We need a magnetic crawler that climbs steel tank and vessel walls and maps corrosion by ultrasound. The buyer is an integrator who adapts each one to a customer's site and sends it out with a two-man crew, about 20 a year. It's a premium product: the price matters less than staying on the wall. Each pass should cover a strip 500 mm wide, with the probe sweeping at 400 mm/s or more and the crawler travelling at 120 mm/s or more. The probe is theirs: 5 MHz immersion type, 12.7 mm across, its face 20 mm off the steel in water.

Walls are at least 12 mm thick, with up to 0.5 mm of paint and scale and weld caps up to 2 mm high. On the outside of shells from 3 m diameter it has to drive in any direction and read the full strip. On vessels down to 1.5 m, driving straight round is enough. It works outdoors in the wet, so everything electrical must be IP67. It has to carry 10 kg up a vertical wall, umbilical included, and stay put if power fails or someone hits the stop.

Their ground box gives 24 V, with 330 W for motors, and water at 4 bar. It all comes up one 25 m umbilical, 23 mm across, with 24 cores, a 50 ohm coax and a 6 mm water hose; they work up to 20 m high. One person puts it on the wall, so under 16 kg, and each grip must take 400 N. A safety line clips on with a karabiner of 12 mm bar and may snatch at 2,600 N. It has to pass under stairs and pipes 220 mm off the wall, and its longest side must stay under 850 mm for the transport case.

---

**What the wall asks**

1. **Climbing load.** The mass budget is 12 kg, but adding up the pieces gives an estimate of 13.9 kg, so I size for that. With 10 kg hanging, (13.9 + 10) × 9.81 = 234 N pulls down the wall; I take 235. It acts about 100 mm off the steel, so on a 96 mm wheelbase it peels the front axle with roughly 250 N.

2. **Curvature.** Set askew at 45° on a 3 m shell, four wheels 212 mm apart across and 96 mm apart along lie out of plane by 2 × 106 × 48 / 1500 = 6.8 mm. A rigid chassis would lift a wheel and lose its pull.

**Holding on**

3. **The wheels are the magnets.** A magnet under the belly would have to clear a 2 mm weld and the 1.5 mm crown of a 1.5 m shell, so it would work across at least 3.5 mm of air. A wheel works across paint only. Each wheel has an N48 ring, 76 × 56 × 10 mm, between two mild-steel pole cups 80 mm across, knurled and case-hardened. I estimate 335 N a wheel through 0.6 mm of coating. At a wet friction of 0.4, 4 × 335 × 0.4 = 536 N, 2.3 times the load, or about 1.8 times with the moments counted. This is still to be tested.

4. **One side rocks.** The right drive module is fast to the chassis. The left one pitches 5.7° each way on a 16 mm pin, which lets one wheel move 96 × sin 5.7° = 9.5 mm. The shell alone needs 6.8, but a 2 mm weld along it, under two diagonally opposite wheels at once, can ask 6.8 × sin 49° + 2 × 2 = 9.1, and 5° would give only 8.4. Beam, side plates and drive cases are cut back where they would touch the deck before the stops do. Each module also tilts by hand, 0 to 30°, and is clamped so that its wheels stand square on the shell at the main heading.

**Driving in 185 mm between the wheels**

5. **Motors lie lengthwise.** Gearhead, motor, encoder and brake are 130 mm long. Two end to end across the crawler need 260 mm, and the wheels leave 185. So each motor lies above the axles and turns a worm: 5:1 planetary × 32:1 worm = 160:1.

6. **Torque.** Climbing takes 235 × 0.04 / 2 = 4.7 N m a side, before rolling losses. The drive gives 0.14 × 160 × 0.85 × 0.55 = 10.5 N m, rated at 10 with a peak of 16. Steering is by speed difference, which saves two steering axes but scrubs the wheels: an estimated 11 to 14 N m for seconds. The worm's thrust at peak is 16 / 0.024 = 667 N, taken by a double-row angular-contact bearing.

7. **Both axles driven.** Three idlers link the axles in grease. An odd number makes both wheels turn the same way, and four steps of 24 mm make the wheelbase.

8. **Power failure.** The worm locks at rest but may run on while turning, so a spring-applied brake stops it: 0.1 × 160 = 16 N m a side.

**Sweeping the strip**

9. **A cross arm.** Sweeping the whole crawler sideways would mean constant steering. Instead a 0.6 kg carriage runs on a 12 mm stainless guide along an aluminium rail.

10. **Belt, not screw.** A screw of 5 mm lead would turn at 4,800 rpm for 400 mm/s, in the wet. A T5 belt on 20 teeth moves 100 mm a turn and runs in the rail's own grooves. The 150 W motor gives 0.18 × 10 × 0.81 × 0.97 / 0.0159 = 89 N, and 3,000 rpm gives 500 mm/s. Reed switches trip 2 mm past the stroke; rubber buffers are met at 8 mm.

11. **The probe follows the wall.** Driving round a 1.5 m shell, the shoe drops 24 mm and pitches 15°. At the stroke's end along a 3 m shell it drops about 25 mm and leans 11°; at the worst skew heading I estimate a drop of 33 mm. The right front wheel on a weld there lifts the shoe by another 4 to 6 mm along the stroke, 2 × 195 / 96 = 4.1 from pitch and the rest from roll, which makes up to 39. The holder gives 40 mm down, 20 up, 21° of pitch and 15° of lean. A spring presses it on with 3 to 15 N. An acetal chamber holds the probe in water, and a round shoe with a 4 mm ramp lifts it over welds from any side.

**Keeping it low, dry and tied**

12. **Stack.** Drive cases, deck, flat junction box and sheet guard end 157 mm from the wall. Apart from screw heads and cable ties, only the tether eye stands higher, at 186 mm.

13. **Tether eye.** It is 10 mm thick and 28 wide, bolted through the front bulkhead. At the bulkhead's top edge, 66 mm below the hole, a pull straight ahead gives 2,600 × 66 / (10 × 28² / 6) = 131 MPa, but one from the side 2,600 × 66 / (28 × 10² / 6) = 368 MPa. That would bend 6061-T6, so the eye is 17-4PH stainless steel, aged to a yield of 1,000 MPa. Its two screws, 12 mm apart, could not keep it upright alone. It leans on the edge of the deck's slot, 49 mm above them, with 2,600 × 112 / 49 = 5,940 N, about 1,500 N for each of the deck's four nearest M4 screws, and 3,340 N is left for its own two M6. A pull toward the tail stretches the upper one by 0.4 × 19 / 62 = 0.12 mm before the slot takes over, so both are changed after any snatch.

14. **Sealing.** Box, drive cases and motor pod have O-rings, glands and lip seals. Belt and guides run wet, and the belt's room drains.

15. **Cables and hoses.** The umbilical enters the tail plate on the centre line. Cores go to the box; coax and water run under the guard to the nose, then through a 21-link chain to the carriage.

**Making twenty a year**

- Housings, most plates, fork and gimbal ring: 6061, milled; each drive case's two axle seats are cut in one set-up. Internal corners get cutter radii or reliefs.
- Motor pod, screwed caps and wheel hubs: 6061, turned. Water chamber and shoe: acetal, milled and turned.
- Deck, nose plate, lid and the drive housing's cover: laser-cut plate. Guard: 5052 sheet, laser-cut and bent.
- Axles, pins and sleeves: 316, turned, with seal tracks ground.
- Tether eye: 17-4PH, milled, aged and painted.
- Gears: 16MnCr5, hobbed, hardened, ground in the bore.
- Rail: 6063 extrusion, sawn and drilled.
- Bought: gearmotors, worm sets, magnets, bearings, seals, guides, belt, chain, fittings, connectors.

**Assembly and service**

1. Build nose block, bulkheads, deck and box; hang the rocker.
2. Fit axles and gears to each case and slide the cover on while they turn freely. Fit the motor, then the worm with its cap; fill with grease.
3. Hang the modules; fit the wheels.
4. Build the arm aside, stand it on the nose block's ledge and clamp it with three screws.
5. Add carriage, probe holder, chain and hoses, then tail plate, umbilical, lid and guard.

The arm comes off with its harness by three screws and two plugs, once the chain's fixed end, the front water elbow and the coax are freed. A wheel is held by one end screw, the shoe by two screws.

**Check against the brief**

- Strip 500 mm: met, the probe's stroke is 500.
- Sweep 400 mm/s: met by calculation, 500. Travel 120 mm/s: met by calculation, 140 at rated torque (5,350 rpm / 160 on 80 mm wheels).
- 10 kg up a wall, 0.5 mm of coating, 12 mm plate: to be tested; estimated margin 1.8.
- 2 mm welds: shoe met, its ramp is 4 mm high; wheel grip to be tested, estimated margin 1.6 against a 2 mm step.
- 3 m shells in any direction: with the modules untilted the wheels stay down by geometry on clean steel, also on welds, which ask at most 9.1 mm of the rocker's 9.5; 0.5 mm of scale under the same two wheels makes it 10.1, so cheeks, left side plate and deck must be cut back for 6.1°; the wheels' pull is to be tested at headings where they lean on the shell, by up to 4° with the modules untilted. Reading the full strip is to be tested too, since at the worst skew heading, with the right front wheel on a weld, the shoe has only about 1 mm of drop to spare; that drop must first be worked out exactly, and the float lengthened if it falls short.
- 1.5 m straight round: met by geometry, 24 of 40 mm of drop and 15 of 21° of pitch.
- Holding without power: met by calculation, 16 N m against 4.7 a side. The stop button opens the brakes' loop, so it holds likewise.
- Staying on when the umbilical is tugged: missed, as little as 140 N away from the wall at the tail plate would peel it off, by estimate. The umbilical must pull on a strop from the chassis midway between the axles, with slack at the tail; the strop pulls higher off the wall, so the climbing margin must be worked out again.
- IP67: to be tested.
- 24 V, 330 W: met by calculation at rated torque, where the motors put out 78 + 78 + 57 = 213 W, which leaves room for losses. Steering at 14 N m a side would make it 105 + 105 + 57 = 267 at that speed, so the amplifiers must slow the wheels or halt the sweep meanwhile.
- Probe and umbilical: both fit, 12.7 mm in a 12.8 bore and 23 mm with 24 contacts; the probe's face stands 20 mm off.
- Water at 20 m: the height takes 2 of the 4 bar; flow to be tested.
- Under 16 kg: 13.9 kg estimated, over my own 12 kg budget; to be weighed.
- Grip 400 N: met by calculation, 97 MPa in the rod, where 6063-T6 yields at 170.
- Safety line 2,600 N: met by calculation, 131 MPa for a pull straight ahead and 368 MPa from the side, against a yield of 1,000; to be proof-pulled from every side. The karabiner's 12 mm bar passes the 16 mm hole.
- 220 mm off the wall: met, 186. Longest side 850 mm: met, 732.
- Adapting to a site: the side plates' 7 mm slots take added gear; which gear is to be asked of the buyer.
- Cost: not costed.

Trade-offs, some still open:

- Steering on a climb exceeds the rated torque, so it must stay brief; how many seconds the motors bear is to be worked out and set in the amplifiers.
- The sweep has no brake, so with the arm upright on the wall the carriage can slide down when power fails. Its motor must get a spring-applied brake, in a longer pod can.
- There is no lift-off lever; the crawler drives on to a plastic ramp mat to come off, low on the wall, with one man holding both handles and the safety line taut, since its wheels let go there. The mat is not drawn yet and still to be tried, also for putting the crawler on.
- The arm has no pivot, so driving along small pipes only the middle of the stroke reads.
- Rocker travel shrinks as the modules tilt, to about 4° at 10° of tilt. That is 6.7 mm, too little for skew headings on a 3 m shell, so there the modules must be set back to 0°.
- The probe's feed hose passes the right-hand bracket by an estimated 1 mm when the shoe tilts on a weld there.

**Next**

The umbilical's strop and its anchor are not in the model below yet, and hold up its release. Strop and eye must be pull-tested before anyone stands under the crawler.

design.py (build123d, millimetres) builds the pieces and their assembly, and ends with product, the parts list, where each made piece names the folder of its shop programs. Its other words: bodies: what moves as one, the first standing still; joins: how the copies of a body hold; joints: a tree, each at 0 in the pose drawn; stops: copies that meet at the end of a range; loops: pins that close a linkage; couples: gears, screws, belts and cables; rolls: how it runs on the floor; springs: their two ends; cables: drawn only; order: each copy with the way it comes from, and how far; show: about six seconds of the product at work; along: threaded on before the wire is fixed; carries: the load of its use; yearly: how many are made in a year; spec: the ratings, loads, sizes and flows of such a product; drives: what moves each axis; tools: tool points with their payload. Part 1 of 5:

FILE: design.py
"""Magnetic crawler for ultrasonic corrosion mapping. The steel wall that it clings to is the floor, z = 0."""

import math
from collections import defaultdict
from functools import cache

from build123d import *


SIDES = (-1, 1)
LEAD = 0.5  # lead-in chamfer of bores, spigots and shaft ends
EDGE = 0.8  # chamfer on the upper edges of plates and housings
PITCH = {3: 0.5, 4: 0.7, 5: 0.8, 6: 1.0}  # ISO metric coarse
CLEARANCE = {3: 3.4, 4: 4.5, 5: 5.5, 6: 6.6}
G18, G18_PITCH = 9.73, 0.907  # G1/8 water ports
CORD, GROOVE_W, GROOVE_DEPTH = 1.5, 2.1, 1.2  # O-ring cord and its groove
SEAL_LINE = 2.4  # from a pocket's wall to the middle of the O-ring round it
DOWEL_LEAD, DOWEL_SLOT = 0.3, 0.6  # a dowel pocket's lead-in, and how much longer than wide the second of a pair is

# Wheels
WHEEL_D, WHEEL_X = 80, 106
AXLE_Y, AXLE_Z, AXLE_D, AXLE_SLIP = 48, WHEEL_D / 2, 12, 11.98
MAGNET_D, MAGNET_BORE, MAGNET_W, MAGNET_GUARD_D = 76, 56, 10, 78.5
MAGNET_LAND = MAGNET_W + 0.2  # the cups are screwed to the hub and never squeeze the magnet
CUP_W, CUP_WEB, CUP_BORE, CUP_PCD, WINDOW_TURN = 8.5, 2.5, 39, 47, 40
HUB_ENDS, HUB_BOSS, HUB_HOLE, HUB_PCD = (-10, 12), 20, 7, 28
KEY_W, KEY_SEAT, KEY_TOP = 4, 3.5, 7.9  # DIN 6885 4 x 4, from the axis
WHEEL_KEY, LONG_KEY, SHORT_KEY, QUENCH_R = 20, 16, 12, 0.5
KEY_TURNS = (0, 180)  # two keys under each gear: at 16 N m they press the worm wheel's bronze with 100 MPa, one taking two thirds
WASHER_D, WASHER_T = 22, 4

# Drive module, from the worm's plane and the axles' height
MODULE_X = 54
CASE_IN, CASE_OUT, CASE_TOP, CASE_WAIST, CASE_FRONT, CASE_REAR = -20, 24, 53, 13, 90, -130
CASE_LEDGES = ((34, 36), (39, 43))  # the rail that carries hinge and side plate: out to, up from
CASE_BEVEL, CASE_RELIEF, CASE_NOTCHES = 10, (-111, -61), ((-49, -18, 28), (-6, 25, 28), (37, 64, 34))  # notches: from, to, up from
CASE_STEPS = ((15.5, 11), (11.5, 15.5))  # corners that follow the motor's bore, from its axis: aside, up or down
WORM_MODULE, WORM_TEETH, WORM_PITCH_D, WORM_FACE = 1.5, 32, 18, 10
WORM_Z = (WORM_MODULE * WORM_TEETH + WORM_PITCH_D) / 2
WORM_LEAD = math.pi * WORM_MODULE
WORM_TIP, WORM_ROOT, WORM_WHEEL_D = WORM_PITCH_D + 2 * WORM_MODULE, WORM_PITCH_D - 2.5 * WORM_MODULE, 52
WORM_THREAD, WORM_HUB, WORM_BORE, WORM_ENDS, WORM_PIN = 10.5, 13, 8, (-15, 22), 17.5  # the thrust bearing's circlip, closed, passes over the hub
WORM_TANG, WORM_TANG_D, WORM_SOCKET, WORM_SLOT, WORM_JOURNAL = -29, 9, 10, (2.6, 3.7), 9.98
PIN_D, FILLER, FILLER_D, FILLER_L = 3, (0, -14), 8, 8
BACKLASH = 0.1
SPUR_MODULE, SPUR_TEETH, SPUR_FACE, SPUR_AT = 1, 24, 8, 15
IDLER_Y = (-SPUR_MODULE * SPUR_TEETH, 0, SPUR_MODULE * SPUR_TEETH)
IDLER_PIN, IDLER_SPIGOT, IDLER_HEAD, IDLER_BORE, BUSH_L, IDLER_FLOAT = 10, 8, 14, 12, 10, 0.2  # the bush's bore is H7 once it is pressed in
WHEEL_POCKET, SPUR_POCKET, SPUR_FLOOR = 53, 29, 9.5
AXLE_BEARING, WORM_BEARING, PULLEY_BEARING = (12, 28, 8), (10, 19, 5), (8, 19, 6)  # 6001, 6800, 698
WORM_SEAT = WORM_BEARING[1] - 0.01  # J7
THRUST_BEARING, CIRCLIP_GROOVE, CIRCLIP_W, CIRCLIP_T = (WORM_BORE, 22, 11), 23, 1.1, 1  # 30/8, double-row angular contact; DIN 472
AXLE_SEAL, POD_SEAL, SLEEVE_CORD, SLEEVE_ROOM = (17, 26, 6), (8, 16, 5), 1, (13.5, 1.5)
AXLE_START, AXLE_FLOAT = -16, 0.2
INNER_FACE, SLEEVE_AT = AXLE_START + AXLE_BEARING[2], CASE_OUT + AXLE_BEARING[2]
COLLAR, COLLAR_D = (9, 11), 16
HUB_AT, HUB_END = (WHEEL_X - MODULE_X + end for end in HUB_ENDS)
AXLE_END = HUB_END - 0.5  # so the wheel screw clamps hub, sleeve, outer bearing and gear against the collar
AXLE_KEYS = (((INNER_FACE + COLLAR[0]) / 2, LONG_KEY, KEY_TURNS), ((COLLAR[1] + CASE_OUT) / 2, SHORT_KEY, KEY_TURNS), (AXLE_END - 1 - WHEEL_KEY / 2, WHEEL_KEY, (0,)))
MOTOR_BORE, WEB, CAP_THREAD, CAP_PITCH, CAP_THREAD_L = 33, (16, 32), 36, 1.5, 10  # the thread's crests, 34.5 across, clear the O-ring's 33.6
CAP_CORE, CAP_CORE_L, CAP_CONE_L, CAP_MOUTH, CAP_COLLAR = CAP_THREAD - CAP_PITCH, 13, 1.3, 0.6, 34  # a cone of 30 degrees joins the thread's core to the bore, and the cap's collar seats on it
WEB_SEAL, WEB_SEAT_L = (10, 19, 4), 9.5  # the lip seal lies flush in the bearing's seat, 0.5 from the bearing
CAP_L, CAP_PILOT, CAP_GROOVE, CAP_PINS, CAP_SUNK = 22.5, 13, 5, 25, 0.5
CAP_AT = CASE_FRONT - CAP_L - CAP_SUNK
THRUST_AT = AXLE_Y + WORM_ENDS[1] - CAP_AT  # the thrust bearing's depth in the worm cap
CAP_LOCKS, CAP_LOCK_L = [(CASE_FRONT - 5, WORM_Z), (CASE_REAR + 5, WORM_Z)], 6
COVER_T, COVER_RIM, COVER_RIB, COVER_BOSS_D, COVER_BOSS = 8, 5, (-11, 8), 36, 16
COVER_SCREWS = [(y, s * z) for y, z in ((-63.5, 15.5), (-26, 21.5), (13, 21.5), (76.5, 19)) for s in SIDES]
COVER_DOWELS, COVER_JACKS, DOWEL_PROUD = [(-6, s * 21.5) for s in SIDES], [(3.5, s * 21.5) for s in SIDES], 4
HINGE, CLAMP, TILT, HINGE_L, HINGE_SEAT, HINGE_PLAY = (28, 45), (16, 2), 30, 10, 1.2, 0.5
DRIVE_UNIT = dict(head_d=32, head_l=27, pilot=16, pcd=25, shaft=6, reach=11, motor_d=32, motor_l=72, ratio=5, brake_l=16)
BRAKE_D = 24

# Side plates and handles
PLATE_IN, PLATE_OUT, PLATE_FRONT, PLATE_REAR, PLATE_T = 21, 78, 98, -68, 5
PLATE_SLOT_X, PLATE_SLOT_Y, PLATE_SLOT_W = (56.5, 70), ((26.5, 62.5), (-53.5, -18.5)), 7
PLATE_SCREWS = [(27, y) for y in (-55, -12, 31, 70)]
FOOT_X, FOOT_Y, FOOT_L, FOOT_AXIS, FOOT_SCREWS, FOOT_LUG, FOOT_SOCKET = 43, (80, -31), 14, 9, 12.5, 4, 9
HANDLE_D, HANDLE_BEND, HANDLE_RISE, HANDLE_STUB, HANDLE_LEG, HANDLE_THREAD = 9, 14, 35, 11, 12, 8.5

# Chassis
BULKHEAD_T, DECK_Z, DECK_T = 8, 106, 6
DECK_FRONT, DECK_REAR, DECK_HALF, DECK_NOSE_HALF, DECK_STEP = 107, -140, 86, 81, 30
DECK_TOP = DECK_Z + DECK_T
BULKHEAD_Y = (CASE_FRONT + BULKHEAD_T / 2, CASE_REAR - HINGE_PLAY - BULKHEAD_T / 2)
BULKHEAD_SCREW_X, BULKHEAD_LEFT, EAR_X = (28, 72), -6.5, MODULE_X + HINGE[0] + 8
NOSE_SCREWS, NOSE_DOWELS = [(28, 55), (28, 85)], [(0, 84), (28, 70)]
STRIP_X, STRIP_W, STRIP_Y, STRIP_T, STRIP_SCREWS = 82, 8, (-128, 28), 4, (-110, 15)
NOSE_PLATE_HALF, NOSE_PLATE_T, NOTCH_X = 72, 4, 34
EYE_T, EYE_W, EYE_FOOT, EYE_D, EYE_Z, EYE_SCREWS = 10, 28, 22, 16, 172, [(0, 54), (0, 66)]
EYE_Y = CASE_FRONT - EYE_W / 2
BOX_HALF, BOX_FRONT, BOX_REAR, BOX_H, BOX_WALL, BOX_FLOOR, BOX_CORNER, LID_T = 74, 54, -153, 27, 9, 2.5, 12, 2.5
LID_SCREWS = [(s * x, y) for s in SIDES for x, y in ((71, 49), (71, 27), (71, -52), (71, -131), (48, -150), (48, 51))]
BOX_SCREWS = [*[(s * 69.5, y) for s in SIDES for y in (-105, -35, 38)], (0, BOX_FRONT - BOX_WALL / 2)]
BOX_PORT_Z, BOX_PLUG_X, BOX_GLANDS, BOSS_H = 14, 20, [(s * 11, -112) for s in SIDES], 8
BOARD_W, BOARD_L, BOARD_T, BOARD_Y = 110, 120, 1.6, -32
BOARD_HOLES = [(s * 50, t * 55) for s in SIDES for t in SIDES]
HEADER_PITCH, HEADERS = 2.5, {"J2": (-2, -14, 0), "J6": (-20, 12, 90), "J7": (48, 0, 90), "J8": (-12, 52, 0), "J9": (24, 52, 0), "J10": (43, -14, 0)}  # JST XH: first pin and angle

# Rocker. The left module pitches on it, so that all four wheels stay down on a shell that is crossed askew, or on a weld
ROCK, ROCK_Z = 5.7, 92  # one wheel may lie 9.5 mm out of the others' plane; a shell of 3 m asks 6.8, and 9.1 with a weld under two opposite wheels
ROCK_PIN, ROCK_SPIGOT, ROCK_HEAD, ROCK_BOSS, ROCK_FLOAT = 16, 14, (22, 2), 26, 0.2
ROCK_BUSH, ROCK_FLANGE = (18, 12), (24, 1)  # outside and length
PIVOT_ARM_X, BEAM_FRONT_X, BEAM_REAR_X = (6, 20), (-22, -10), (-5, 5)
TENON, TENON_PLAY, CHEEK_INNER = 3, 0.05, 7.5
PIVOT_ARM_Z, BEAM_FRONT_Z, BEAM_REAR_Z = (75, DECK_Z), (71.5, 95.5), (34, 54)  # at their tenons
PIVOT_ARM_SCREWS = [(sum(PIVOT_ARM_X) / 2, z) for z in (83, 98)]
BEAM_FRONT_SCREWS, BEAM_REAR_SCREWS = [(sum(BEAM_FRONT_X) / 2, z) for z in (77.5, 89.5)], [(0, z) for z in (39, 49)]
TONGUE_HALF, TONGUE_REAR, TONGUE_SCREWS = 22, 42, [(sum(PIVOT_ARM_X) / 2, y) for y in (60, 72)]

# Guard and tail
GUARD_TOP, GUARD_T, GUARD_HALF, NECK_HALF, GUARD_NOSE, GUARD_TAIL = 157, 2, 68, 40, 116, -203
NECK_Y, SHOULDER_Y, GUARD_SKIRT, GUARD_LIP = 80, 57.5, 14, 18
WINDOW_HALF, WINDOW_BAR, WINDOW_R = 55, 10, 4
WIDE_WINDOWS, SPLIT_WINDOWS = ((6, 22), (-64, -31)), ((-121, -83), (-178, -140))
TAIL_T, TAIL_HALF, TAIL_BOTTOM, TAIL_SCREW_X = 8, 75, 80, (-57, -19, 19, 57)
TAIL_GAP = BOX_REAR - GUARD_TAIL - TAIL_T
STAY_X, STAY_D, STAY_STUD, BUNDLE_D, COAX_D, FEED_D, HOSE_D, SOCKET_THREAD, BUNDLE_GLAND = 63, 8, 7, 8, 5, 6, 8, 12, 16
UMBILICAL_D, UMBILICAL_L, EARTH_AT = 23, 56, (34, -15)
TAIL_HOLE, TAIL_FLANGE, TAIL_FLANGE_SCREWS = 28, (50, 32, 3), [(s * 19.5, 0) for s in SIDES]
LEAD_R, LEAD_RISE, LEAD_BEND, LEAD_TURN = 7.3, 23, 19, 70  # hose and coax lie beside the bundle and bend away from it
ARCH_T, ARCH_OPENING, ARCH_CROWN, ARCH_SCREW_X, ARCH_SCREW_Z, ARCH_LEG_X = 6, 25, 137, (-25, 0, 25), 146, 32.5
TIES = ((-1, 17), (1, 12), (-1, -91), (1, -97))

# Arm, from the rail's axis
RAIL_Y, RAIL_Z, RAIL_W, RAIL_H, RAIL_LEFT, RAIL_RIGHT = 151, 65, 20, 44, -300, 338
SLOT_MOUTH, SLOT_W, SLOT_FLOOR, SLOT_ROOF, CORE_Z, SENSOR_SLOT = 6, 13.6, 11.5, 20, 7, 6
CORES, RAIL_THREAD = [(0, s * CORE_Z) for s in SIDES], 14
GUIDE_SEAT, GUIDE_W, GUIDE_H, GUIDE_L, GUIDE_X, GUIDE_PITCH = 6, 12, 8, 590, 10, 25  # size 12 miniature guide
GUIDE_HOLE, GUIDE_SINK = 3.5, (6, 4.5)  # MGN12: through, and the counterbore across and deep
GUIDE_HOLES = [GUIDE_X + GUIDE_PITCH * (k - 11.5) for k in range(24)]
BLOCK_L, BLOCK_W, BLOCK_FACE = 45.4, 27, GUIDE_SEAT + 13
BLOCK_HOLES = [(s * 10, t * 10) for s in SIDES for t in SIDES]
PULLEY_TEETH, BELT_PITCH, PULLEY_D, PULLEY_W, PULLEY_GAP, BELT_W, BELT_BACK, BELT_TOOTH = 20, 5, 31, 12, 13, 10, 1, 1.2  # T5
DRIVE_X, IDLER_X, STROKE = -325, 361, 500  # 294 belt teeth, stretched by 2 mm to about 110 N
RASTER = (-12, STROKE - 12)  # from the parked carriage; a buffer is met 8 mm past each end, and the cross bar lies 11 mm further still
NOSE_Y, NOSE_TOP, NOSE_BOTTOM, NOSE_HALF, NOSE_STEM, NOSE_WING, RIB_SCREW_Z = 112, RAIL_Z + RAIL_H / 2, 35, 39, 36, 56, 97
MOUNT_SCREWS, MOUNT_T = [(k * 31.5, 135) for k in (-1, 0, 1)], 6
WATER_X, COAX_X, WATER_Z, WATER_T, WATER_SCREW_X = -5, -17.5, 127, 10, (-17, -1)

# Raster drive, from the point where the bevel gears' axes meet
POD_Y = 105
BELT_Y = RAIL_Y - POD_Y
HOUSING_LEFT, HOUSING_RIGHT, HOUSING_SOCKET, HOUSING_WALL = -18, RAIL_LEFT - DRIVE_X, 36, 8
HOUSING_REAR, HOUSING_FRONT, HOUSING_BOTTOM, HOUSING_TOP, HOUSING_ROOF, END_T = -17, 66, -30, 32, 25, 3
HOUSING_FLOOR, HOUSING_SILL = HOUSING_RIGHT - HOUSING_WALL, HOUSING_BOTTOM + 6
HOUSING_LIP = (3, 4)  # along its lower front edge: out and high
END_SCREWS = [(60, 28.5), (43, 28.5), (60, -27), (24, -27), (-11, -27)]
CARRIER_SCREWS, CARRIER_DOWEL = [(s * 12, y) for s in SIDES for y in (7, 32)], (32, -14)
CARRIER_Y, BEARING_FLANGE, SHAFT_START = (22, 60.5), (22, 1.5), 9.5
BEVEL_MODULE, BEVEL_TEETH, BEVEL_FACE, BEVEL_BACK, BEVEL_HUB, BEVEL_PIN = 1.25, 20, 6, 21, 18, 18
PINS = {"Worm": 12, "Bevel": 16, "Pulley": 26}  # lengths of the spring pins
PINION_PHASE = 90 + 180 / BEVEL_TEETH  # a gap of the gear faces the pinion's tooth
POD_SCREWS = [(s * 6.7, t * 18.3) for s in SIDES for t in SIDES]
POD_SPIGOT, POD_WALL, POD_D, POD_BORE, POD_L, FLANGE_D, FLANGE_T, FLANGE_PCD, POD_REGISTER = 28, 10, 48, 42.5, 71, 60, 7, 54, 46
CAN_NECK, CAN_D, CAN_BORE, CAN_L, CAN_PCD, POD_CAP_T, POD_BOSS = 29, 62, 50, 80, 56, 6, 4
RASTER_UNIT = dict(head_d=42, head_l=41, pilot=24, pcd=35, shaft=8, reach=26, motor_d=40, motor_l=71, ratio=10)
LEFT_BUFFER, BUFFER_D, BUFFER_L, ROOF_SCREW_X, SPOT_FACE, DRAIN = (61.5, 26), 10, 10, 29.6, 0.8, (10, 41.5)
IDLER_L, IDLER_W, IDLER_H, IDLER_WEB, TENSION_Y, TENSION_TRAVEL = 42, 26, 46, 4, 9.2, (-3, 1.5)

# Carriage, from the guide block's middle on the rail's axis
CARRIAGE_X, CARRIAGE_HALF, CARRIAGE_FRONT, CARRIAGE_BOTTOM, CARRIAGE_TOP, CARRIAGE_T = -234, 25, 30, -15, 35, 6
TOP_SCREWS, CLAMP_SCREWS, CLAMP_HEAD, TAB, TAB_T = [(-9, 25), (7, 25)], [(s * 17.5, 0) for s in SIDES], 4, (7, -14), 4.5
EAR_SCREWS, EAR_T = [(-20, 0), (-20, 24)], 5
SLIDE_W, SLIDE_FRONT, SLIDE_Z, PORT_Y = 13.5, 79, (-7, 29), 72
OUTLET_Z, OUTLET_SEAT, OUTLET_TOP, OUTLET_TURN, OUTLET_THREAD = 6, 8.5, 12, 50, 6  # the probe's feed leaves by a cut corner, and so passes under and ahead of the second bracket
ELBOW_AT, ELBOW_TURN, ELBOW_LEG, ELBOW_EYE, FITTING_D = (-40, -7), 28, 17, 8, 13
TAPE_W, TAPE_T, LOOP_TAPE, LOOP_HEADING, PROBE_COAX_D = 9, 0.6, (-290, 207, 110), 60, 2.5  # tape on the hose: at the elbow's mouths, and in the loop
# A shell of 1.2 m driven round asks 30 mm of drop and 18.5 degrees of pitch; one of 2.6 m driven along asks 28.5 mm and 13 degrees of lean at the stroke's end
FLOAT, ROD_AT, ROD_L, ROD_LUG = (-40, 20), (8, 37), 90, 6
SWITCH_X = [CARRIAGE_X + end + s * 17 for s, end in zip(SIDES, RASTER)]  # the magnet trips a switch from 15 mm away, 2 mm past the stroke; braking takes 5.2 more
STRIKER_L, STRIKER_H = 12, 15  # meets the right-hand buffer; it lies under the chain
HEEL_L, HEEL_T = 10, 8  # meets the left-hand buffer above the guide block; it lies under the carriage's top
CLAMP_TEETH, CLAMP_MAGNET, KEEPER_W, KEEPER_T = 12, (-1.8, 8, 1), 5.5, 1.5
CLAMP_HALF = CLAMP_TEETH * BELT_PITCH / 2

# Probe holder, from the gimbal's centre
GIMBAL = (-201, 195, 15)
PITCH_SWING, LEAN_SWING, RING_X, RING_Y, RING_H, RING_STEP, CHEEK = 21, 15, 15, 22, 8, 2, 5
CHAMBER_X, CHAMBER_Y, CHAMBER_TOP, SHOE_T, SHOE_WEB, WATER_GAP, PROBE_D, NOZZLE_D = 10, 16, 17, 5, 1.5, 20, 12.7, 11
SHOE_D, SHOE_RAMP, RAMP_ANGLE = 47, 4, 20
INLET, INSERT_L, VENT_D, SHOE_SCREWS, PROBE_SCREW_Z = (5.3, 11.3), 6, 1.5, [(-4.5, 11), (4.5, -11)], 10
PROBE_SEAL, PROBE_MOUTH = (15.2, 2.5), (15.8, 0.9)  # the O-ring's room and its lead-in of 18 degrees, across and deep
FORK_TOP, FORK_LUG, FORK_BOTTOM, FORK_HALF, STOP_Y, PROBE_TURN = 15, 5, -4, RING_X + 1 + CHEEK, 18, 105
FORK_FLAT, FORK_BAR = 12, (1.5, 8)  # beyond this flat its underside rises, clear of the pitched shoe
MAST_Y, MAST_W, MAST_FOOT = 11, 12, FORK_TOP + 1
FLOAT_RAIL, FLOAT_BLOCK, FLOAT_BLOCK_Z = (9, 6.5, 101), (20, 10, 39.9), 57  # size 9 miniature guide: width, height, length
FLOAT_HOLES, FLOAT_BLOCK_HOLES = [7.5 + 20 * k for k in range(5)], [(s * 7.5, t * 8) for s in SIDES for t in SIDES]
STOP_Z = (RING_H / 2 - RING_STEP + 1.5 + STOP_Y * math.sin(math.radians(PITCH_SWING))) / math.cos(math.radians(PITCH_SWING))
PIVOT_L, PIVOT_TIP, PIVOT_D, SLOT_HEAD = 5.9, 3, 2.96, (1, 1.2)
SPRING_D, SPRING_WIRE, SPRING_COILS, SPRING_FITTED, SPRING_FREE = 10.8, 0.8, 18, 40, 95  # 11 N on the wall, 3 to 15 over the float

# Second bracket, from its screw on top of the rail
BRACKET_X, BRACKET_T, BRACKET_END, FINGER_SCREW, FINGER_T, FINGER_W, FINGER_STOP = 320, 10, 39, 26, 8, 15, 64
BRACKET_HEAD, RIGHT_BUFFER = 11, (24.5, 5)
BAR_Y, BAR_X, BAR_Z, BAR_NOTCH, THUMB_L = (40, 53), (-30, 22), (-13, 9), 15, 20

# Cable chain
CHAIN_Z, CHAIN_PITCH, CHAIN_T, CHAIN_W, CHAIN_BEND, CHAIN_LINKS = 120, 20, 19, 24, 33, 21
CHAIN_FIXED, CHAIN_MOVING, CHAIN_SCREWS, OPEN_LINK = (80, 126), (-227, 168), (12.5, 19.5), 2
CHAIN_END = 214  # the moving bracket's heading: the last link comes in at 185 to 211 degrees, so this pivot too only bends forward

WAYS = {"+X": (1, 0, 0), "-X": (-1, 0, 0), "+Y": (0, 1, 0), "-Y": (0, -1, 0), "+Z": (0, 0, 1), "-Z": (0, 0, -1)}


def polar(radius, angle, centre=(0, 0)):
    return centre[0] + radius * math.cos(math.radians(angle)), centre[1] + radius * math.sin(math.radians(angle))


def circle_of(diameter, count, first=0, centre=(0, 0)):
    return [polar(diameter / 2, first + 360 * k / count, centre) for k in range(count)]


def swung(point, angle):
    """Where a point (x, z) of the right-hand module lies when the module is tilted."""
    dx, dz = point[0] - HINGE[0], point[1] - HINGE[1]
    return polar(math.hypot(dx, dz), math.degrees(math.atan2(dz, dx)) - angle, (MODULE_X + HINGE[0], AXLE_Z + HINGE[1]))


def rect(u0, u1, v0, v1, radius=0):
    with BuildSketch() as sketch:
        with Locations(((u0 + u1) / 2, (v0 + v1) / 2)):
            RectangleRounded(abs(u1 - u0), abs(v1 - v0), radius) if radius else Rectangle(abs(u1 - u0), abs(v1 - v0))
    return sketch.sketch


def outline(*corners):
    """A polygon; a third number rounds that corner."""
    with BuildSketch() as sketch:
        Polygon(*[c[:2] for c in corners], align=None)
        for u, v, *radius in corners:
            if radius and radius[0]:
                fillet(sketch.vertices().sort_by_distance((u, v, 0))[0], radius[0])
    return sketch.sketch


def both_halves(*corners):
    """The corners of a right half, followed by their mirror image."""
    return [*corners, *[(-c[0], *c[1:]) for c in reversed(corners)]]


def discs(diameter, *spots):
    with BuildSketch() as sketch:
        with Locations(*(spots or [(0, 0)])):
            Circle(diameter / 2)
    return sketch.sketch


def slot(a, b, width):
    with BuildSketch() as sketch:
        SlotCenterPoint(((a[0] + b[0]) / 2, (a[1] + b[1]) / 2), b, width)
    return sketch.sketch


def hexagon(flats):
    with BuildSketch() as sketch:
        RegularPolygon(flats / 2, 6, major_radius=False)
    return sketch.sketch


def pad(sketch, axis, start, end, mode=Mode.ADD):
    """Extrudes a sketch along an axis. It is drawn in (y, z) for X, (x, z) for Y and (x, y) for Z."""
    plane = {"X": Plane.YZ.offset(start), "Y": Plane.XZ.offset(-start), "Z": Plane.XY.offset(start)}[axis]
    extrude(sketch.moved(Location(plane)), end - start, dir=WAYS["+" + axis], mode=mode)


def pocket(sketch, axis, start, end):
    pad(sketch, axis, start, end, Mode.SUBTRACT)


def turned(*profile, mode=Mode.ADD):
    """Revolves a closed profile of (diameter, z) about Z."""
    return revolve(outline(*[(d / 2, z) for d, z in profile]).moved(Location(Plane.XZ)), Axis.Z, mode=mode)


def at(point, way="+Z", x=None):
    """A place whose z points that way."""
    z = Vector(WAYS.get(way, way))
    return Location(Plane(point, Vector(WAYS.get(x, x)) if x else Vector(0, 1, 0) if abs(z.X) > 0.9 else Vector(1, 0, 0), z))


def on(way, level, spot):
    return {"X": (level, *spot), "Y": (spot[0], level, spot[1]), "Z": (*spot, level)}[way[1]]


def holes(way, level, spots, *steps):
    """Holes in the face that looks that way; steps are (diameter, depth) from the mouth inward."""
    with BuildPart() as tool:
        turned((0, 0), *[(d, -depth) for d, depth in steps], (0, -steps[-1][1]))
    add([tool.part.moved(at(on(way, level, spot), way)) for spot in spots], mode=Mode.SUBTRACT)


def plain(d, depth):
    return (d, 0), (d, depth)


def seat(d, depth, lead=LEAD):
    return (d + 2 * lead, 0), (d, lead), (d, depth)


def tapped(d, depth, pitch=None):
    """A blind thread, with its core hole three pitches deeper."""
    pitch = pitch or PITCH[d]
    return (d, 0), (d, depth), (d - pitch, depth), (d - pitch, depth + 3 * pitch)


def sunk(d, depth):
    """For an ISO 10642 screw."""
    return (2.24 * d, 0), (CLEARANCE[d], (2.24 * d - CLEARANCE[d]) / 2), (CLEARANCE[d], depth)


def counterbored(d, head_depth, depth):
    return (2 * d, 0), (2 * d, head_depth), (CLEARANCE[d], head_depth), (CLEARANCE[d], depth)


def dowel_pocket(d):
    """Blind, so that the dowel cannot walk out."""
    depth = DOWEL_PROUD + LEAD
    return *seat(d, depth, DOWEL_LEAD), (d - 0.2, depth), (d - 0.2, depth + d / 2)


def dowel_pair(way, level, spots, d):
    """A round pocket locates the piece, and a slot that points at it only keeps it from turning, so the dowels' distance needn't be close"""
    first, second = (Vector(on(way, level, spot)) for spot in spots)
    holes(way, level, spots[:1], *dowel_pocket(d))
    with BuildPart() as tool:
        ends = [(s * DOWEL_SLOT / 2, 0) for s in SIDES]
        pad(slot(*ends, d), "Z", -DOWEL_PROUD - LEAD, 0)
        extrude(slot(*ends, d + 2 * DOWEL_LEAD), -DOWEL_LEAD, taper=45)
    add(tool.part.moved(at(second, way, tuple(second - first))), mode=Mode.SUBTRACT)


def rim(part, axis=Axis.Z, end=-1):
    return part.faces().sort_by(axis)[end].outer_wire().edges()


def tube_profile(outer, bore, start, end, lead=LEAD):
    return ((bore + 2 * lead, start), (outer - 2 * lead, start), (outer, start + lead), (outer, end - lead),
            (outer - 2 * lead, end), (bore + 2 * lead, end), (bore, end - lead), (bore, start + lead))


def flank(module, teeth, backlash):
    """Half of an involute tooth with 20 degrees of pressure: (radius, degrees from its middle) from root to tip."""
    pitch, involute = module * teeth / 2, lambda a: math.tan(a) - a
    base, root, tip = pitch * math.cos(math.radians(20)), pitch - 1.25 * module, pitch + module
    half = lambda r: (math.pi * module / 2 - backlash) / 2 / pitch + involute(math.radians(20)) - involute(math.acos(min(base / r, 1)))
    start = max(base, root + 0.2 * module)
    return [(r, math.degrees(half(r))) for r in (root, start, pitch, tip)]


def gear(module, teeth, backlash=BACKLASH):
    with BuildSketch() as sketch:
        with BuildLine():
            for k in range(teeth):
                rise, fall = ([polar(r, 360 * k / teeth + s * a) for r, a in flank(module, teeth, backlash)] for s in SIDES)
                root, half = flank(module, teeth, backlash)[0]
                Line(*rise[:2])
                ThreePointArc(*rise[1:])
                RadiusArc(rise[3], fall[3], -module * (teeth / 2 + 1))
                ThreePointArc(*fall[:0:-1])
                Line(fall[1], fall[0])
                RadiusArc(fall[0], polar(root, 360 * (k + 1) / teeth - half), -root)
        make_face()
    return sketch.sketch


def keyway():
    return rect(0, KEY_TOP, -KEY_W / 2, KEY_W / 2)


def two_keyways(radius=0):
    return rect(-KEY_TOP, KEY_TOP, -KEY_W / 2, KEY_W / 2, radius)


def gear_room(more=0):
    """The outline of the drive case's gear pocket, or of something that runs round it."""
    with BuildSketch() as sketch:
        add(slot((-AXLE_Y, 0), (AXLE_Y, 0), SPUR_POCKET + 2 * more))
        add(discs(WHEEL_POCKET + 2 * more, (AXLE_Y, 0)))
        fillet(sketch.vertices().filter_by(lambda v: 0 < v.X < AXLE_Y and abs(v.Y) > 1), 10 - more)
    return sketch.sketch


def box_room(more=0):
    half = BOX_HALF - BOX_WALL + more
    return rect(-half, half, BOX_REAR + BOX_WALL - more, BOX_FRONT - BOX_WALL + more, BOX_CORNER + more)


def seal_groove(room, start, end):
    with BuildSketch() as ring:
        add(room(SEAL_LINE + GROOVE_W / 2))
        add(room(SEAL_LINE - GROOVE_W / 2), mode=Mode.SUBTRACT)
    pocket(ring.sketch, "Z", start, end)


# ---------------------------------------------------------------- drive modules


@cache
def make_drive_case_right():
    """Gear pocket from the wheel side, motor and worm bores from the ends. A cone leads each cap's O-ring into its bore"""
    axis, bore, boss = [(0, WORM_Z)], AXLE_BEARING[1], AXLE_BEARING[1] / 2 + 4
    mouth = *seat(CAP_THREAD, CAP_THREAD_L, CAP_MOUTH), (CAP_CORE, CAP_THREAD_L), (CAP_CORE, CAP_CORE_L), (MOTOR_BORE, CAP_CORE_L + CAP_CONE_L)
    with BuildPart() as case:
        pad(outline((CASE_FRONT, CASE_TOP), (CASE_REAR, CASE_TOP), (CASE_REAR, CASE_WAIST), (-75, CASE_WAIST, 9),
                    (-75, -26, 12), (12, -26, 10), (26, -32, 10), (CASE_FRONT, -32, 10)), "X", CASE_IN, CASE_OUT)
        chamfer(case.edges().filter_by(Axis.Y).group_by(Axis.Z)[-1].sort_by(Axis.X)[0], CASE_BEVEL)
        for out, up in CASE_LEDGES:
            pad(rect(CASE_REAR, CASE_FRONT, up, CASE_TOP), "X", CASE_OUT, out)
        pocket(rect(9, 45, CASE_REAR - 6, CASE_REAR + 12, 4), "Z", CASE_TOP - 1, CASE_TOP)  # clears the deck at the end of the rocker's swing
        pocket(gear_room(), "X", SPUR_FLOOR, CASE_OUT)
        pocket(discs(WHEEL_POCKET, (AXLE_Y, 0)), "X", INNER_FACE, SPUR_FLOOR)
        pocket(discs(SPUR_POCKET, (-AXLE_Y, 0)), "X", INNER_FACE, SPUR_FLOOR)
        holes("+X", INNER_FACE, [(s * AXLE_Y, 0) for s in SIDES], *seat(bore, 8, 0.4), (21, 8), (21, 9.5))
        round_boss = lambda y: [(y + boss, CASE_WAIST, 7), (y + boss, -boss, boss - 1), (y - boss, -boss, boss - 1), (y - boss, CASE_WAIST, 7)]
        pocket(outline((-85, -40), (17, -40), (17, CASE_WAIST, 7), *round_boss(-AXLE_Y), (-85, CASE_WAIST)), "X", CASE_IN, SPUR_FLOOR - 3)  # lightening, round the rear bearing
        pocket(outline((8, -40), (100, -40), (100, CASE_WAIST), *round_boss(AXLE_Y), (8, CASE_WAIST)), "X", CASE_IN, INNER_FACE - 3)  # and round the front one
        pocket(rect(-85, 17, -40, -boss, 7), "X", CASE_IN, CASE_OUT - 11)  # and under the idlers
        pocket(rect(*CASE_RELIEF, 28, CASE_TOP - 4, 7), "X", -CASE_IN, CASE_LEDGES[1][0])  # lightening, under the ledges
        for rear, front, up in CASE_NOTCHES:  # lightening, between the side plate's screws
            for out, floor in ((-CASE_IN, up), *[(aside, WORM_Z + rise) for aside, rise in CASE_STEPS]):
                pocket(rect(rear, front, floor, CASE_TOP + 10, 7), "X", out, CASE_LEDGES[1][0])
        for rear, front in ((CASE_REAR + CAP_CORE_L + 2, -AXLE_Y - boss), (boss - AXLE_Y, AXLE_Y - boss)):  # lightening, under the motor
            for aside, drop in CASE_STEPS:
                pocket(rect(rear, front, 0, WORM_Z - drop, 7), "X", CASE_IN, -aside)
        holes("+Y", CASE_FRONT, axis, *mouth, (MOTOR_BORE, CASE_FRONT - WEB[1]))
        holes("-Y", CASE_REAR, axis, *mouth, (MOTOR_BORE, WEB[0] - CASE_REAR))
        holes("+Y", WEB[1], axis, *seat(WORM_SEAT, WEB_SEAT_L, 0.4), (DRIVE_UNIT["pilot"], WEB_SEAT_L), (DRIVE_UNIT["pilot"], WEB[1] - WEB[0]))
        holes("+Y", WEB[1], circle_of(DRIVE_UNIT["pcd"], 4, 45, axis[0]), *plain(CLEARANCE[3], WEB[1] - WEB[0]))
        for way, level in (("+Y", CASE_FRONT), ("-Y", CASE_REAR)):
            holes(way, level, [HINGE], *plain(8, HINGE_SEAT), (6, HINGE_SEAT), *tapped(6, 14)[1:])
        holes("+Y", CASE_FRONT, [CLAMP], *tapped(6, 11))
        holes("+Y", CASE_FRONT, [FILLER], *plain(FILLER_D, FILLER_L + 2), (FILLER_D - 1, FILLER_L + 2), (FILLER_D - 1, 25))
        holes("+X", CASE_OUT, COVER_SCREWS, *tapped(3, 6.5))
        holes("+X", CASE_OUT, CAP_LOCKS, *plain(4, CASE_OUT))
        holes("+X", CASE_OUT, COVER_DOWELS, *seat(4, 6, 0.3), (3.8, 6), (3.8, 8.5))
        holes("+Z", CASE_TOP, PLATE_SCREWS, *tapped(4, 8.5))
    return case.part


@cache
def make_drive_case_left():
    with BuildPart() as case:
        add(make_drive_case_right())
        mirror(about=Plane.YZ, mode=Mode.REPLACE)
    return case.part


@cache
def make_drive_cover():
    """The same on both sides; it carries the outer bearings, the seals and the idlers"""
    axles, floor = [(s * AXLE_Y, 0) for s in SIDES], AXLE_BEARING[2] + AXLE_FLOAT
    half = (-75, 26, 12), (12, 26, 10), (26, 32, 10), (84, 32, 16)
    with BuildPart() as cover:
        pad(outline(*[(x, -y, r) for x, y, r in half], *reversed(half)), "Z", 0, COVER_RIM)
        with BuildSketch(mode=Mode.PRIVATE) as spine:  # for the idlers' pins, with a rib for the dowels
            add(slot(*axles, COVER_BOSS_D + 1))
            add(rect(*COVER_RIB, -half[0][1], half[0][1]))
            fillet(spine.vertices().filter_by(lambda v: abs(v.X) < AXLE_Y / 2 and abs(v.Y) < COVER_BOSS_D / 2 + 1), 6.5)
        pad(spine.sketch, "Z", COVER_RIM, COVER_T)
        pad(discs(COVER_BOSS_D, *axles), "Z", COVER_T, COVER_BOSS)
        seal_groove(gear_room, 0, GROOVE_DEPTH)
        holes("-Z", 0, axles, *seat(AXLE_BEARING[1], floor), (22, floor), (22, COVER_BOSS))
        holes("+Z", COVER_BOSS, axles, *seat(*AXLE_SEAL[1:]))
        holes("-Z", 0, [(y, 0) for y in IDLER_Y], *seat(IDLER_SPIGOT, COVER_T, 0.3))
        dowel_pair("-Z", 0, COVER_DOWELS, 4)
        holes("+Z", COVER_RIM, COVER_SCREWS, *plain(CLEARANCE[3], COVER_RIM))
        holes("+Z", COVER_T, COVER_JACKS, *plain(3, COVER_T))
    return cover.part


@cache
def make_worm_shaft():
    """The slot takes the gearhead's cross pin. It lies in a thinner tang, so that only a cone opens the seal's lip.
    The ground journal floats in the web's bearing, and the front end is clamped in the thrust bearing"""
    seat_d, socket, end, (width, depth) = WORM_BORE - 0.02, DRIVE_UNIT["shaft"] + 0.2, WORM_ENDS[1] + THRUST_BEARING[2] - 0.5, WORM_SLOT
    with BuildPart() as shaft:
        turned((0, WORM_TANG), (WORM_TANG_D - 0.6, WORM_TANG), (WORM_TANG_D, WORM_TANG + 0.3), (WORM_TANG_D, WORM_TANG + depth), (WORM_JOURNAL, WORM_TANG + depth + 1.2),
               (WORM_JOURNAL, WORM_ENDS[0]), (seat_d, WORM_ENDS[0]), (seat_d, end - LEAD), (seat_d - 1, end), (0, end))
        holes("-Z", WORM_TANG, [(0, 0)], *plain(socket, WORM_SOCKET))
        holes("+Z", end, [(0, 0)], *tapped(4, 8))
        holes("+X", WORM_BORE / 2, [(0, WORM_PIN)], *plain(PIN_D, WORM_BORE))
        pocket(rect(-WORM_TANG_D, WORM_TANG_D, -width / 2, width / 2), "Z", WORM_TANG, WORM_TANG + depth)
    return shaft.part


@cache
def make_axle_gear():
    with BuildPart() as wheel:
        pad(gear(SPUR_MODULE, SPUR_TEETH), "Z", 0, SPUR_FACE)
        pad(discs(20), "Z", COLLAR[1] - SPUR_AT, 0)
        pad(discs(17), "Z", SPUR_FACE, CASE_OUT - SPUR_AT)
        holes("-Z", COLLAR[1] - SPUR_AT, [(0, 0)], *seat(AXLE_D, CASE_OUT - COLLAR[1]))
        pocket(two_keyways(QUENCH_R), "Z", COLLAR[1] - SPUR_AT, CASE_OUT - SPUR_AT)
    return wheel.part


@cache
def make_idler_gear():
    with BuildPart() as wheel:
        pad(gear(SPUR_MODULE, SPUR_TEETH), "Z", 0, SPUR_FACE)
        holes("+Z", SPUR_FACE, [(0, 0)], *seat(IDLER_BORE, SPUR_FACE))
    return wheel.part


@cache
def make_idler_pin():
    """The journal has 0.04 of play in the bush. The spigot is 0.03 tight in the cover, and the shoulder stops on its inner face, z = 0"""
    neck, journal, tight = -BUSH_L - IDLER_FLOAT, IDLER_PIN - 0.04, IDLER_SPIGOT + 0.03
    with BuildPart() as pin:
        turned((0, neck - 2), (IDLER_HEAD, neck - 2), (IDLER_HEAD, neck), (journal, neck), (journal, -0.2), (journal - 0.4, 0), (tight, 0),
               (tight, COVER_T - LEAD), (tight - 1, COVER_T), (0, COVER_T))
    return pin.part


@cache
def make_axle():
    """The inner bearing is pressed on; all that lies outside the collar slides on"""
    with BuildPart() as axle:
        turned((0, AXLE_START), (AXLE_D - 1, AXLE_START), (AXLE_D, AXLE_START + LEAD), (AXLE_D, COLLAR[0]), (COLLAR_D, COLLAR[0]), (COLLAR_D, COLLAR[1]),
               (AXLE_SLIP, COLLAR[1]), (AXLE_SLIP, AXLE_END - LEAD), (AXLE_SLIP - 1, AXLE_END), (0, AXLE_END))
        for middle, length, turns in AXLE_KEYS:
            add([make_key(length).moved(Pos(0, 0, middle) * Rot(0, 0, turn)) for turn in turns], mode=Mode.SUBTRACT)
        holes("+Z", AXLE_END, [(0, 0)], *tapped(5, 10))
    return axle.part


@cache
def make_seal_sleeve():
    """The seal's lip runs on it, and so never passes the keyway; an O-ring in its inner end seals it to the axle"""
    d, length, (room, depth) = AXLE_SEAL[0], HUB_AT - SLEEVE_AT, SLEEVE_ROOM
    with BuildPart() as sleeve:
        turned((room + 0.4, 0), (d - 0.6, 0), (d, 1), (d, length), (AXLE_D, length), (AXLE_D, depth), (room, depth), (room, 0.2))
    return sleeve.part


@cache
def make_axle_spacer():
    """Takes the worm wheel's place on the rear axle"""
    with BuildPart() as spacer:
        turned(*tube_profile(COLLAR_D, AXLE_D + 0.1, INNER_FACE, COLLAR[0], 0.3))
    return spacer.part


def cap_profile():
    pilot, root = MOTOR_BORE - 0.04, MOTOR_BORE - 2 * GROOVE_DEPTH
    cone = [(d, CAP_L + CAP_SUNK - CAP_CORE_L - CAP_CONE_L * (CAP_CORE - d) / (CAP_CORE - MOTOR_BORE)) for d in (pilot, CAP_COLLAR)]
    return ((pilot - 4, 0), (pilot, 2), (pilot, CAP_GROOVE), (root, CAP_GROOVE), (root, CAP_GROOVE + GROOVE_W), (pilot, CAP_GROOVE + GROOVE_W),
            *cone, (CAP_COLLAR, CAP_PILOT + 0.5), (CAP_THREAD, CAP_PILOT + 1.5), (CAP_THREAD, CAP_L - 1), (CAP_THREAD - 2, CAP_L))


@cache
def make_worm_cap():
    """M36 x 1.5, drawn tight on its cone and locked by a nylon-tipped screw. The thrust bearing lies between its shoulder and a circlip"""
    d, floor = THRUST_BEARING[1], THRUST_AT + THRUST_BEARING[2]
    with BuildPart() as cap:
        turned((0, 0), *cap_profile(), (0, CAP_L))
        holes("-Z", 0, [(0, 0)], *seat(d, floor), (18, floor), (18, floor + 4))
        pocket(discs(CIRCLIP_GROOVE), "Z", THRUST_AT - CIRCLIP_W, THRUST_AT)
        holes("+Z", CAP_L, circle_of(CAP_PINS, 2), *plain(3.2, 4))
    return cap.part


@cache
def make_motor_cap():
    """M36 x 1.5, with M12 x 1.5 for the gland"""
    with BuildPart() as cap:
        turned((0, 0), *cap_profile(), (0, CAP_L))
        holes("-Z", 0, [(0, 0)], *seat(26, CAP_L - 8), (12, CAP_L - 8), (12, CAP_L))
        holes("+Z", CAP_L, circle_of(CAP_PINS, 2), *plain(3.2, 4))
    return cap.part


@cache
def make_wheel_hub():
    """Long screws in its threads lower each cup on to the magnet, and lift it off again"""
    pilot, body, land, face = CUP_BORE - 0.05, MAGNET_BORE - 0.2, MAGNET_LAND / 2, MAGNET_LAND / 2 + CUP_WEB
    half = lambda s, end: [(AXLE_D, end - s * LEAD), (AXLE_D + 1, end), (HUB_BOSS - 1, end), (HUB_BOSS, end - s * LEAD), (HUB_BOSS, s * face), (pilot - 1, s * face),
                           (pilot, s * (face - LEAD)), (pilot, s * land), (body - 1, s * land), (body, s * (land - LEAD))]
    with BuildPart() as hub:
        turned(*half(1, HUB_ENDS[1]), *reversed(half(-1, HUB_ENDS[0])))
        pocket(keyway(), "Z", *HUB_ENDS)
        holes("+Z", land, [*circle_of(CUP_PCD, 6), *circle_of(CUP_PCD, 3, 180 - WINDOW_TURN)], *plain(4, MAGNET_LAND))
        holes("+Z", face, circle_of(HUB_PCD, 6, 30), *plain(HUB_HOLE, 2 * face))
    return hub.part


@cache
def make_pole_cup():
    """It thickens toward its knurled, hardened tread as the magnet's flux gathers in it; z = 0 lies on the hub"""
    with BuildPart() as cup:
        turned((CUP_BORE + 1, 0), (WHEEL_D - 1, 0), (WHEEL_D, LEAD), (WHEEL_D, CUP_W - LEAD), (WHEEL_D - 1, CUP_W), (MAGNET_D, CUP_W),
               (MAGNET_BORE, CUP_WEB), (CUP_BORE, CUP_WEB), (CUP_BORE, LEAD))
        holes("+Z", CUP_WEB, circle_of(CUP_PCD, 3), *plain(CLEARANCE[4], CUP_WEB))
        holes("+Z", CUP_WEB, circle_of(CUP_PCD, 3, WINDOW_TURN), *plain(CLEARANCE[4], CUP_WEB))  # the jack screws pass here, where no flux does
    return cup.part


@cache
def make_magnet_guard():
    """Bonded round the magnet with epoxy, which also fills the gaps to the cups: it keeps off water, grit and weld spatter"""
    with BuildPart() as ring:
        turned(*tube_profile(MAGNET_GUARD_D, MAGNET_D + 0.2, -MAGNET_W / 2, MAGNET_W / 2, 0.3))
    return ring.part


@cache
def make_wheel_washer():
    with BuildPart() as washer:
        turned((0, 0), (WASHER_D, 0), (WASHER_D, WASHER_T - 1), (WASHER_D - 2, WASHER_T), (0, WASHER_T))
        holes("+Z", WASHER_T, [(0, 0)], *sunk(5, WASHER_T))
    return washer.part


@cache
def make_side_plate_right():
    notch = HINGE[0] + 9
    with BuildPart() as plate:
        pad(outline((PLATE_IN, PLATE_REAR, 2), (PLATE_OUT, PLATE_REAR, 3), (PLATE_OUT, PLATE_FRONT, 3), (notch, PLATE_FRONT, 2),
                    (notch, CASE_FRONT - 11, 3.5), (PLATE_IN, CASE_FRONT - 11, 2)), "Z", 0, PLATE_T)  # its inner front edge clears the deck when the rocker swings
        chamfer(rim(plate), EDGE)
        for x in PLATE_SLOT_X:
            for rear, front in PLATE_SLOT_Y:
                pocket(slot((x, rear), (x, front), PLATE_SLOT_W), "Z", 0, PLATE_T)
        holes("+Z", PLATE_T, PLATE_SCREWS, *sunk(4, PLATE_T))
        holes("+Z", PLATE_T, [(FOOT_X, y + s * FOOT_SCREWS) for y in FOOT_Y for s in SIDES], *plain(4, PLATE_T))
        holes("+Z", PLATE_T, [(58, -62)], *plain(3, PLATE_T))
    return plate.part


@cache
def make_side_plate_left():
    with BuildPart() as plate:
        add(make_side_plate_right())
        mirror(about=Plane.YZ, mode=Mode.REPLACE)
    return plate.part

@cache
def make_handle_foot():
    with BuildPart() as foot:
        pad(rect(-FOOT_L / 2, FOOT_L / 2, -6.5, 6.5), "Z", 0, FOOT_AXIS + 6.5)
        chamfer(foot.edges().filter_by(Axis.X).group_by(Axis.Z)[-1], 2.5)
        pad(rect(-FOOT_L / 2, FOOT_L / 2, -FOOT_SCREWS - 4.5, FOOT_SCREWS + 4.5, 3), "Z", 0, FOOT_LUG)
        holes("+Z", FOOT_LUG, [(0, s * FOOT_SCREWS) for s in SIDES], *plain(CLEARANCE[4], FOOT_LUG))
        holes("+X", FOOT_L / 2, [(0, FOOT_AXIS)], *seat(HANDLE_D + 0.4, FOOT_SOCKET), (CLEARANCE[5], FOOT_SOCKET), (CLEARANCE[5], FOOT_L))
    return foot.part


@cache
def make_handle():
    """Its ends point along -x; z = 0 is their height."""
    half, corner = (FOOT_Y[0] - FOOT_Y[1]) / 2, HANDLE_BEND * math.tan(math.radians(HANDLE_RISE / 2))
    knee = HANDLE_STUB + corner
    x, z = polar(corner + HANDLE_LEG + HANDLE_BEND, HANDLE_RISE, (knee, 0))
    with BuildPart() as handle:
        with BuildLine():
            FilletPolyline((0, -half, 0), (knee, -half, 0), (x, -half, z), (x, half, z), (knee, half, 0), (0, half, 0), radius=HANDLE_BEND)
        with BuildSketch(Plane.YZ):
            with Locations((-half, 0)):
                Circle(HANDLE_D / 2)
        sweep()
        holes("-X", 0, [(s * half, 0) for s in SIDES], *tapped(5, HANDLE_THREAD))
    return handle.part


# ---------------------------------------------------------------- chassis


def tilt_plate(s, *corners):
    """A plate in front of the module on that side, which hinges in its ear and is clamped in its arc. The corners close its outline, from the ear inward."""
    arc = lambda point, *angles: [(s * x, z) for x, z in (swung(point, a) for a in angles)]
    pad(outline(*[(s * x, *rest) for x, *rest in ((32, 46, 12), (66, 29, 12), (81, 35, 8), (EAR_X, 78, 8), *corners)]), "Y", 0, BULKHEAD_T)
    with BuildSketch(mode=Mode.PRIVATE) as clamp_slot:
        with BuildLine(mode=Mode.PRIVATE) as middle:
            ThreePointArc(*arc(CLAMP, 0.3, TILT / 2, TILT - 0.3))
        SlotArc(middle.edge(), CLEARANCE[6])
    pocket(clamp_slot.sketch, "Y", 0, BULKHEAD_T)
    holes("+Y", BULKHEAD_T, arc(HINGE, 0), *seat(8, BULKHEAD_T))


def tenon_groove(sides, bottom):
    return rect(sides[0] - TENON_PLAY / 2, sides[1] + TENON_PLAY / 2, bottom - 5, DECK_TOP + 5, 4.5)


def cheek_top(y):
    """So high a cheek meets the deck at the end of the rocker's swing."""
    return ROCK_Z + (DECK_Z - ROCK_Z - abs(y) * math.sin(math.radians(ROCK))) / math.cos(math.radians(ROCK))


@cache
def make_bulkhead():
    """At the front. It carries the right module, the nose block and the rocker's pivot arm"""
    with BuildPart() as bulkhead:
        tilt_plate(1, (EAR_X, 91, 4), (80, 95, 4), (80, DECK_Z), (BULKHEAD_LEFT, DECK_Z), (BULKHEAD_LEFT, 46, 3))
        pocket(slot(swung((0, WORM_Z), 0), swung((0, WORM_Z), TILT), 24), "Y", 0, BULKHEAD_T)
        pocket(tenon_groove(PIVOT_ARM_X, PIVOT_ARM_Z[0]), "Y", 0, TENON)
        holes("+Y", BULKHEAD_T, PIVOT_ARM_SCREWS, *sunk(6, BULKHEAD_T))
        holes("-Y", 0, NOSE_SCREWS, *sunk(6, BULKHEAD_T))
        holes("-Y", 0, EYE_SCREWS, *plain(CLEARANCE[6], BULKHEAD_T))
        dowel_pair("+Y", BULKHEAD_T, NOSE_DOWELS, 5)
        holes("+Z", DECK_Z, [(x, BULKHEAD_T / 2) for x in BULKHEAD_SCREW_X], *tapped(4, 8))
    return bulkhead.part


@cache
def make_rear_bulkhead():
    """Carries only the right module's hinge, with end play. It is open below, so that the module comes and goes with its gland and cable"""
    x, z, inner = MODULE_X + HINGE[0], AXLE_Z + HINGE[1], BULKHEAD_SCREW_X[0] - 6
    with BuildPart() as bulkhead:
        pad(outline((inner, DECK_Z), (inner, 92, 4), (33, 92, 5), (39, 98.5, 5), (65, 98.5, 9), (65, z - 8, 8), (EAR_X, z - 8, 8), (EAR_X, 91, 4), (80, 95, 4), (80, DECK_Z)), "Y", 0, BULKHEAD_T)
        holes("+Y", BULKHEAD_T, [(x, z)], *seat(8, BULKHEAD_T))
        holes("+Z", DECK_Z, [(x, BULKHEAD_T / 2) for x in BULKHEAD_SCREW_X], *tapped(4, 8))
    return bulkhead.part


@cache
def make_pivot_arm():
    """Reaches back from the bulkhead, under the deck's tongue, and holds the rocker's pin midway between the axles"""
    half, end, (bottom, top) = ROCK_BOSS / 2, CASE_FRONT + TENON, PIVOT_ARM_Z
    with BuildPart() as arm:
        pad(outline((-half, ROCK_Z - half, 10), (end, bottom), (end, top), (-half, top, 10)), "X", *PIVOT_ARM_X)
        holes("-X", PIVOT_ARM_X[0], [(0, ROCK_Z)], *seat(ROCK_SPIGOT, PIVOT_ARM_X[1] - PIVOT_ARM_X[0], 0.3))
        holes("+Y", end, PIVOT_ARM_SCREWS, *tapped(6, 13))
        holes("+Z", top, TONGUE_SCREWS, *tapped(4, 8))
    return arm.part


@cache
def make_rocker_beam():
    """Its front leg passes the tether eye, and its rear leg dips under the box's glands"""
    half, front, rear = ROCK_BOSS / 2, CASE_FRONT + TENON, CASE_REAR - HINGE_PLAY - TENON
    low, high, left, right = ROCK_Z - half, ROCK_Z + half, BEAM_FRONT_X[0], BEAM_REAR_X[1]
    with BuildPart() as beam:
        pad(rect(-half, half, low, high, 8), "X", left, right)
        pad(outline((0, low), (68, low, 7), (75, BEAM_FRONT_Z[0], 5), (front, BEAM_FRONT_Z[0]), (front, BEAM_FRONT_Z[1]), (half - 8, high), (0, high)), "X", *BEAM_FRONT_X)
        pad(outline((0, high), (-half, high, 10), (rear, BEAM_REAR_Z[1]), (rear, BEAM_REAR_Z[0]), (rear + 14, BEAM_REAR_Z[0], 10), (-half, low, 10), (0, low)), "X", *BEAM_REAR_X)
        for way, level in (("-X", left), ("+X", right)):
            holes(way, level, [(0, ROCK_Z)], *seat(ROCK_BUSH[0], right - left))
        holes("+Y", front, BEAM_FRONT_SCREWS, *tapped(5, 12.5))
        holes("-Y", rear, BEAM_REAR_SCREWS, *tapped(4, 12.5))
    return beam.part


@cache
def make_rocker_pin():
    """0.03 tight in the pivot arm, where a screw draws its shoulder, z = 0, home"""
    neck = BEAM_FRONT_X[0] - ROCK_FLANGE[1] - ROCK_FLOAT - PIVOT_ARM_X[0]
    journal, tight, end, (head, t) = ROCK_PIN - 0.04, ROCK_SPIGOT + 0.03, PIVOT_ARM_X[1] - PIVOT_ARM_X[0] - 0.5, ROCK_HEAD
    with BuildPart() as pin:
        turned((0, neck - t), (head - 1, neck - t), (head, neck - t + LEAD), (head, neck), (journal, neck), (journal, -0.2), (journal - 0.4, 0), (tight, 0),
               (tight, end - LEAD), (tight - 1, end), (0, end))
        holes("+Z", end, [(0, 0)], *tapped(6, 14.5))
        holes("-Z", neck - t, [(0, 0)], *plain(10, 20))  # lightening
    return pin.part


@cache
def make_front_cheek():
    """Carries the left module on the rocker, as the bulkhead does the right one. Its top stops on the deck"""
    top = cheek_top(CASE_FRONT + BULKHEAD_T)
    with BuildPart() as cheek:
        tilt_plate(-1, (EAR_X, top, 8), (CHEEK_INNER, top), (CHEEK_INNER, 70, 5))
        pocket(rect(-70, -30, 65, 90, 7), "Y", 0, BULKHEAD_T)
        pocket(tenon_groove(BEAM_FRONT_X, 46), "Y", 0, TENON)
        holes("+Y", BULKHEAD_T, BEAM_FRONT_SCREWS, *sunk(5, BULKHEAD_T))
    return cheek.part


@cache
def make_rear_cheek():
    """Passes under the left module's gland and cable to its rear hinge. Its ear stops on the deck"""
    top, (low, high) = cheek_top(BULKHEAD_Y[1] - BULKHEAD_T / 2), BEAM_REAR_Z
    with BuildPart() as cheek:
        pad(outline((CHEEK_INNER, low, 1), (CHEEK_INNER, high, 1), (-65, high, 12), (-73, top, 4), (-EAR_X, top, 5), (-EAR_X, 76, 20), (-76, 44, 20), (-40, low, 30)), "Y", 0, BULKHEAD_T)
        pocket(tenon_groove(BEAM_REAR_X, low), "Y", BULKHEAD_T - TENON, BULKHEAD_T)
        holes("+Y", BULKHEAD_T, [(-MODULE_X - HINGE[0], AXLE_Z + HINGE[1])], *seat(8, BULKHEAD_T))
        holes("-Y", 0, BEAM_REAR_SCREWS, *sunk(4, BULKHEAD_T))
    return cheek.part


@cache
def make_tether_eye():
    """Stands clear of guard and cable chain, for a karabiner of 12 mm bar. It leans on the bulkhead and is bolted through it to the nose block"""
    rear, foot, bottom = CASE_FRONT - EYE_W, CASE_FRONT - EYE_FOOT, EYE_SCREWS[0][1] - 7
    with BuildPart() as eye:
        pad(outline((CASE_FRONT, bottom), (CASE_FRONT, EYE_Z), (rear, EYE_Z), (rear, 96, 20), (foot, 76, 20), (foot, bottom)), "X", -EYE_T / 2, EYE_T / 2)
        pad(discs(EYE_W, (EYE_Y, EYE_Z)), "X", -EYE_T / 2, EYE_T / 2)
        holes("+X", EYE_T / 2, [(EYE_Y, EYE_Z)], (EYE_D + 3, 0), (EYE_D, 1.5), (EYE_D, EYE_T - 1.5), (EYE_D + 3, EYE_T))
        holes("-Y", foot, EYE_SCREWS, *plain(CLEARANCE[6], EYE_FOOT))
    return eye.part


def eye_slot():
    return rect(-EYE_T / 2 - 0.4, EYE_T / 2 + 0.4, CASE_FRONT - EYE_W - 0.4, CASE_FRONT + 0.4, 0.5)


def nose_edge(half):
    """The front edge of deck and nose plate. With the gap before it, each notch is 20 x 13 and passes a plug of the arm's cables."""
    return (half, DECK_FRONT, 3), (NOTCH_X + 10, DECK_FRONT, 1), (NOTCH_X + 10, 99, 3), (NOTCH_X - 10, 99, 3), (NOTCH_X - 10, DECK_FRONT, 1)


def deck_outline():
    return outline(*both_halves((DECK_HALF, DECK_REAR, 3), (DECK_HALF, DECK_STEP, 2), (DECK_NOSE_HALF, DECK_STEP + 5, 2), *nose_edge(DECK_NOSE_HALF)))
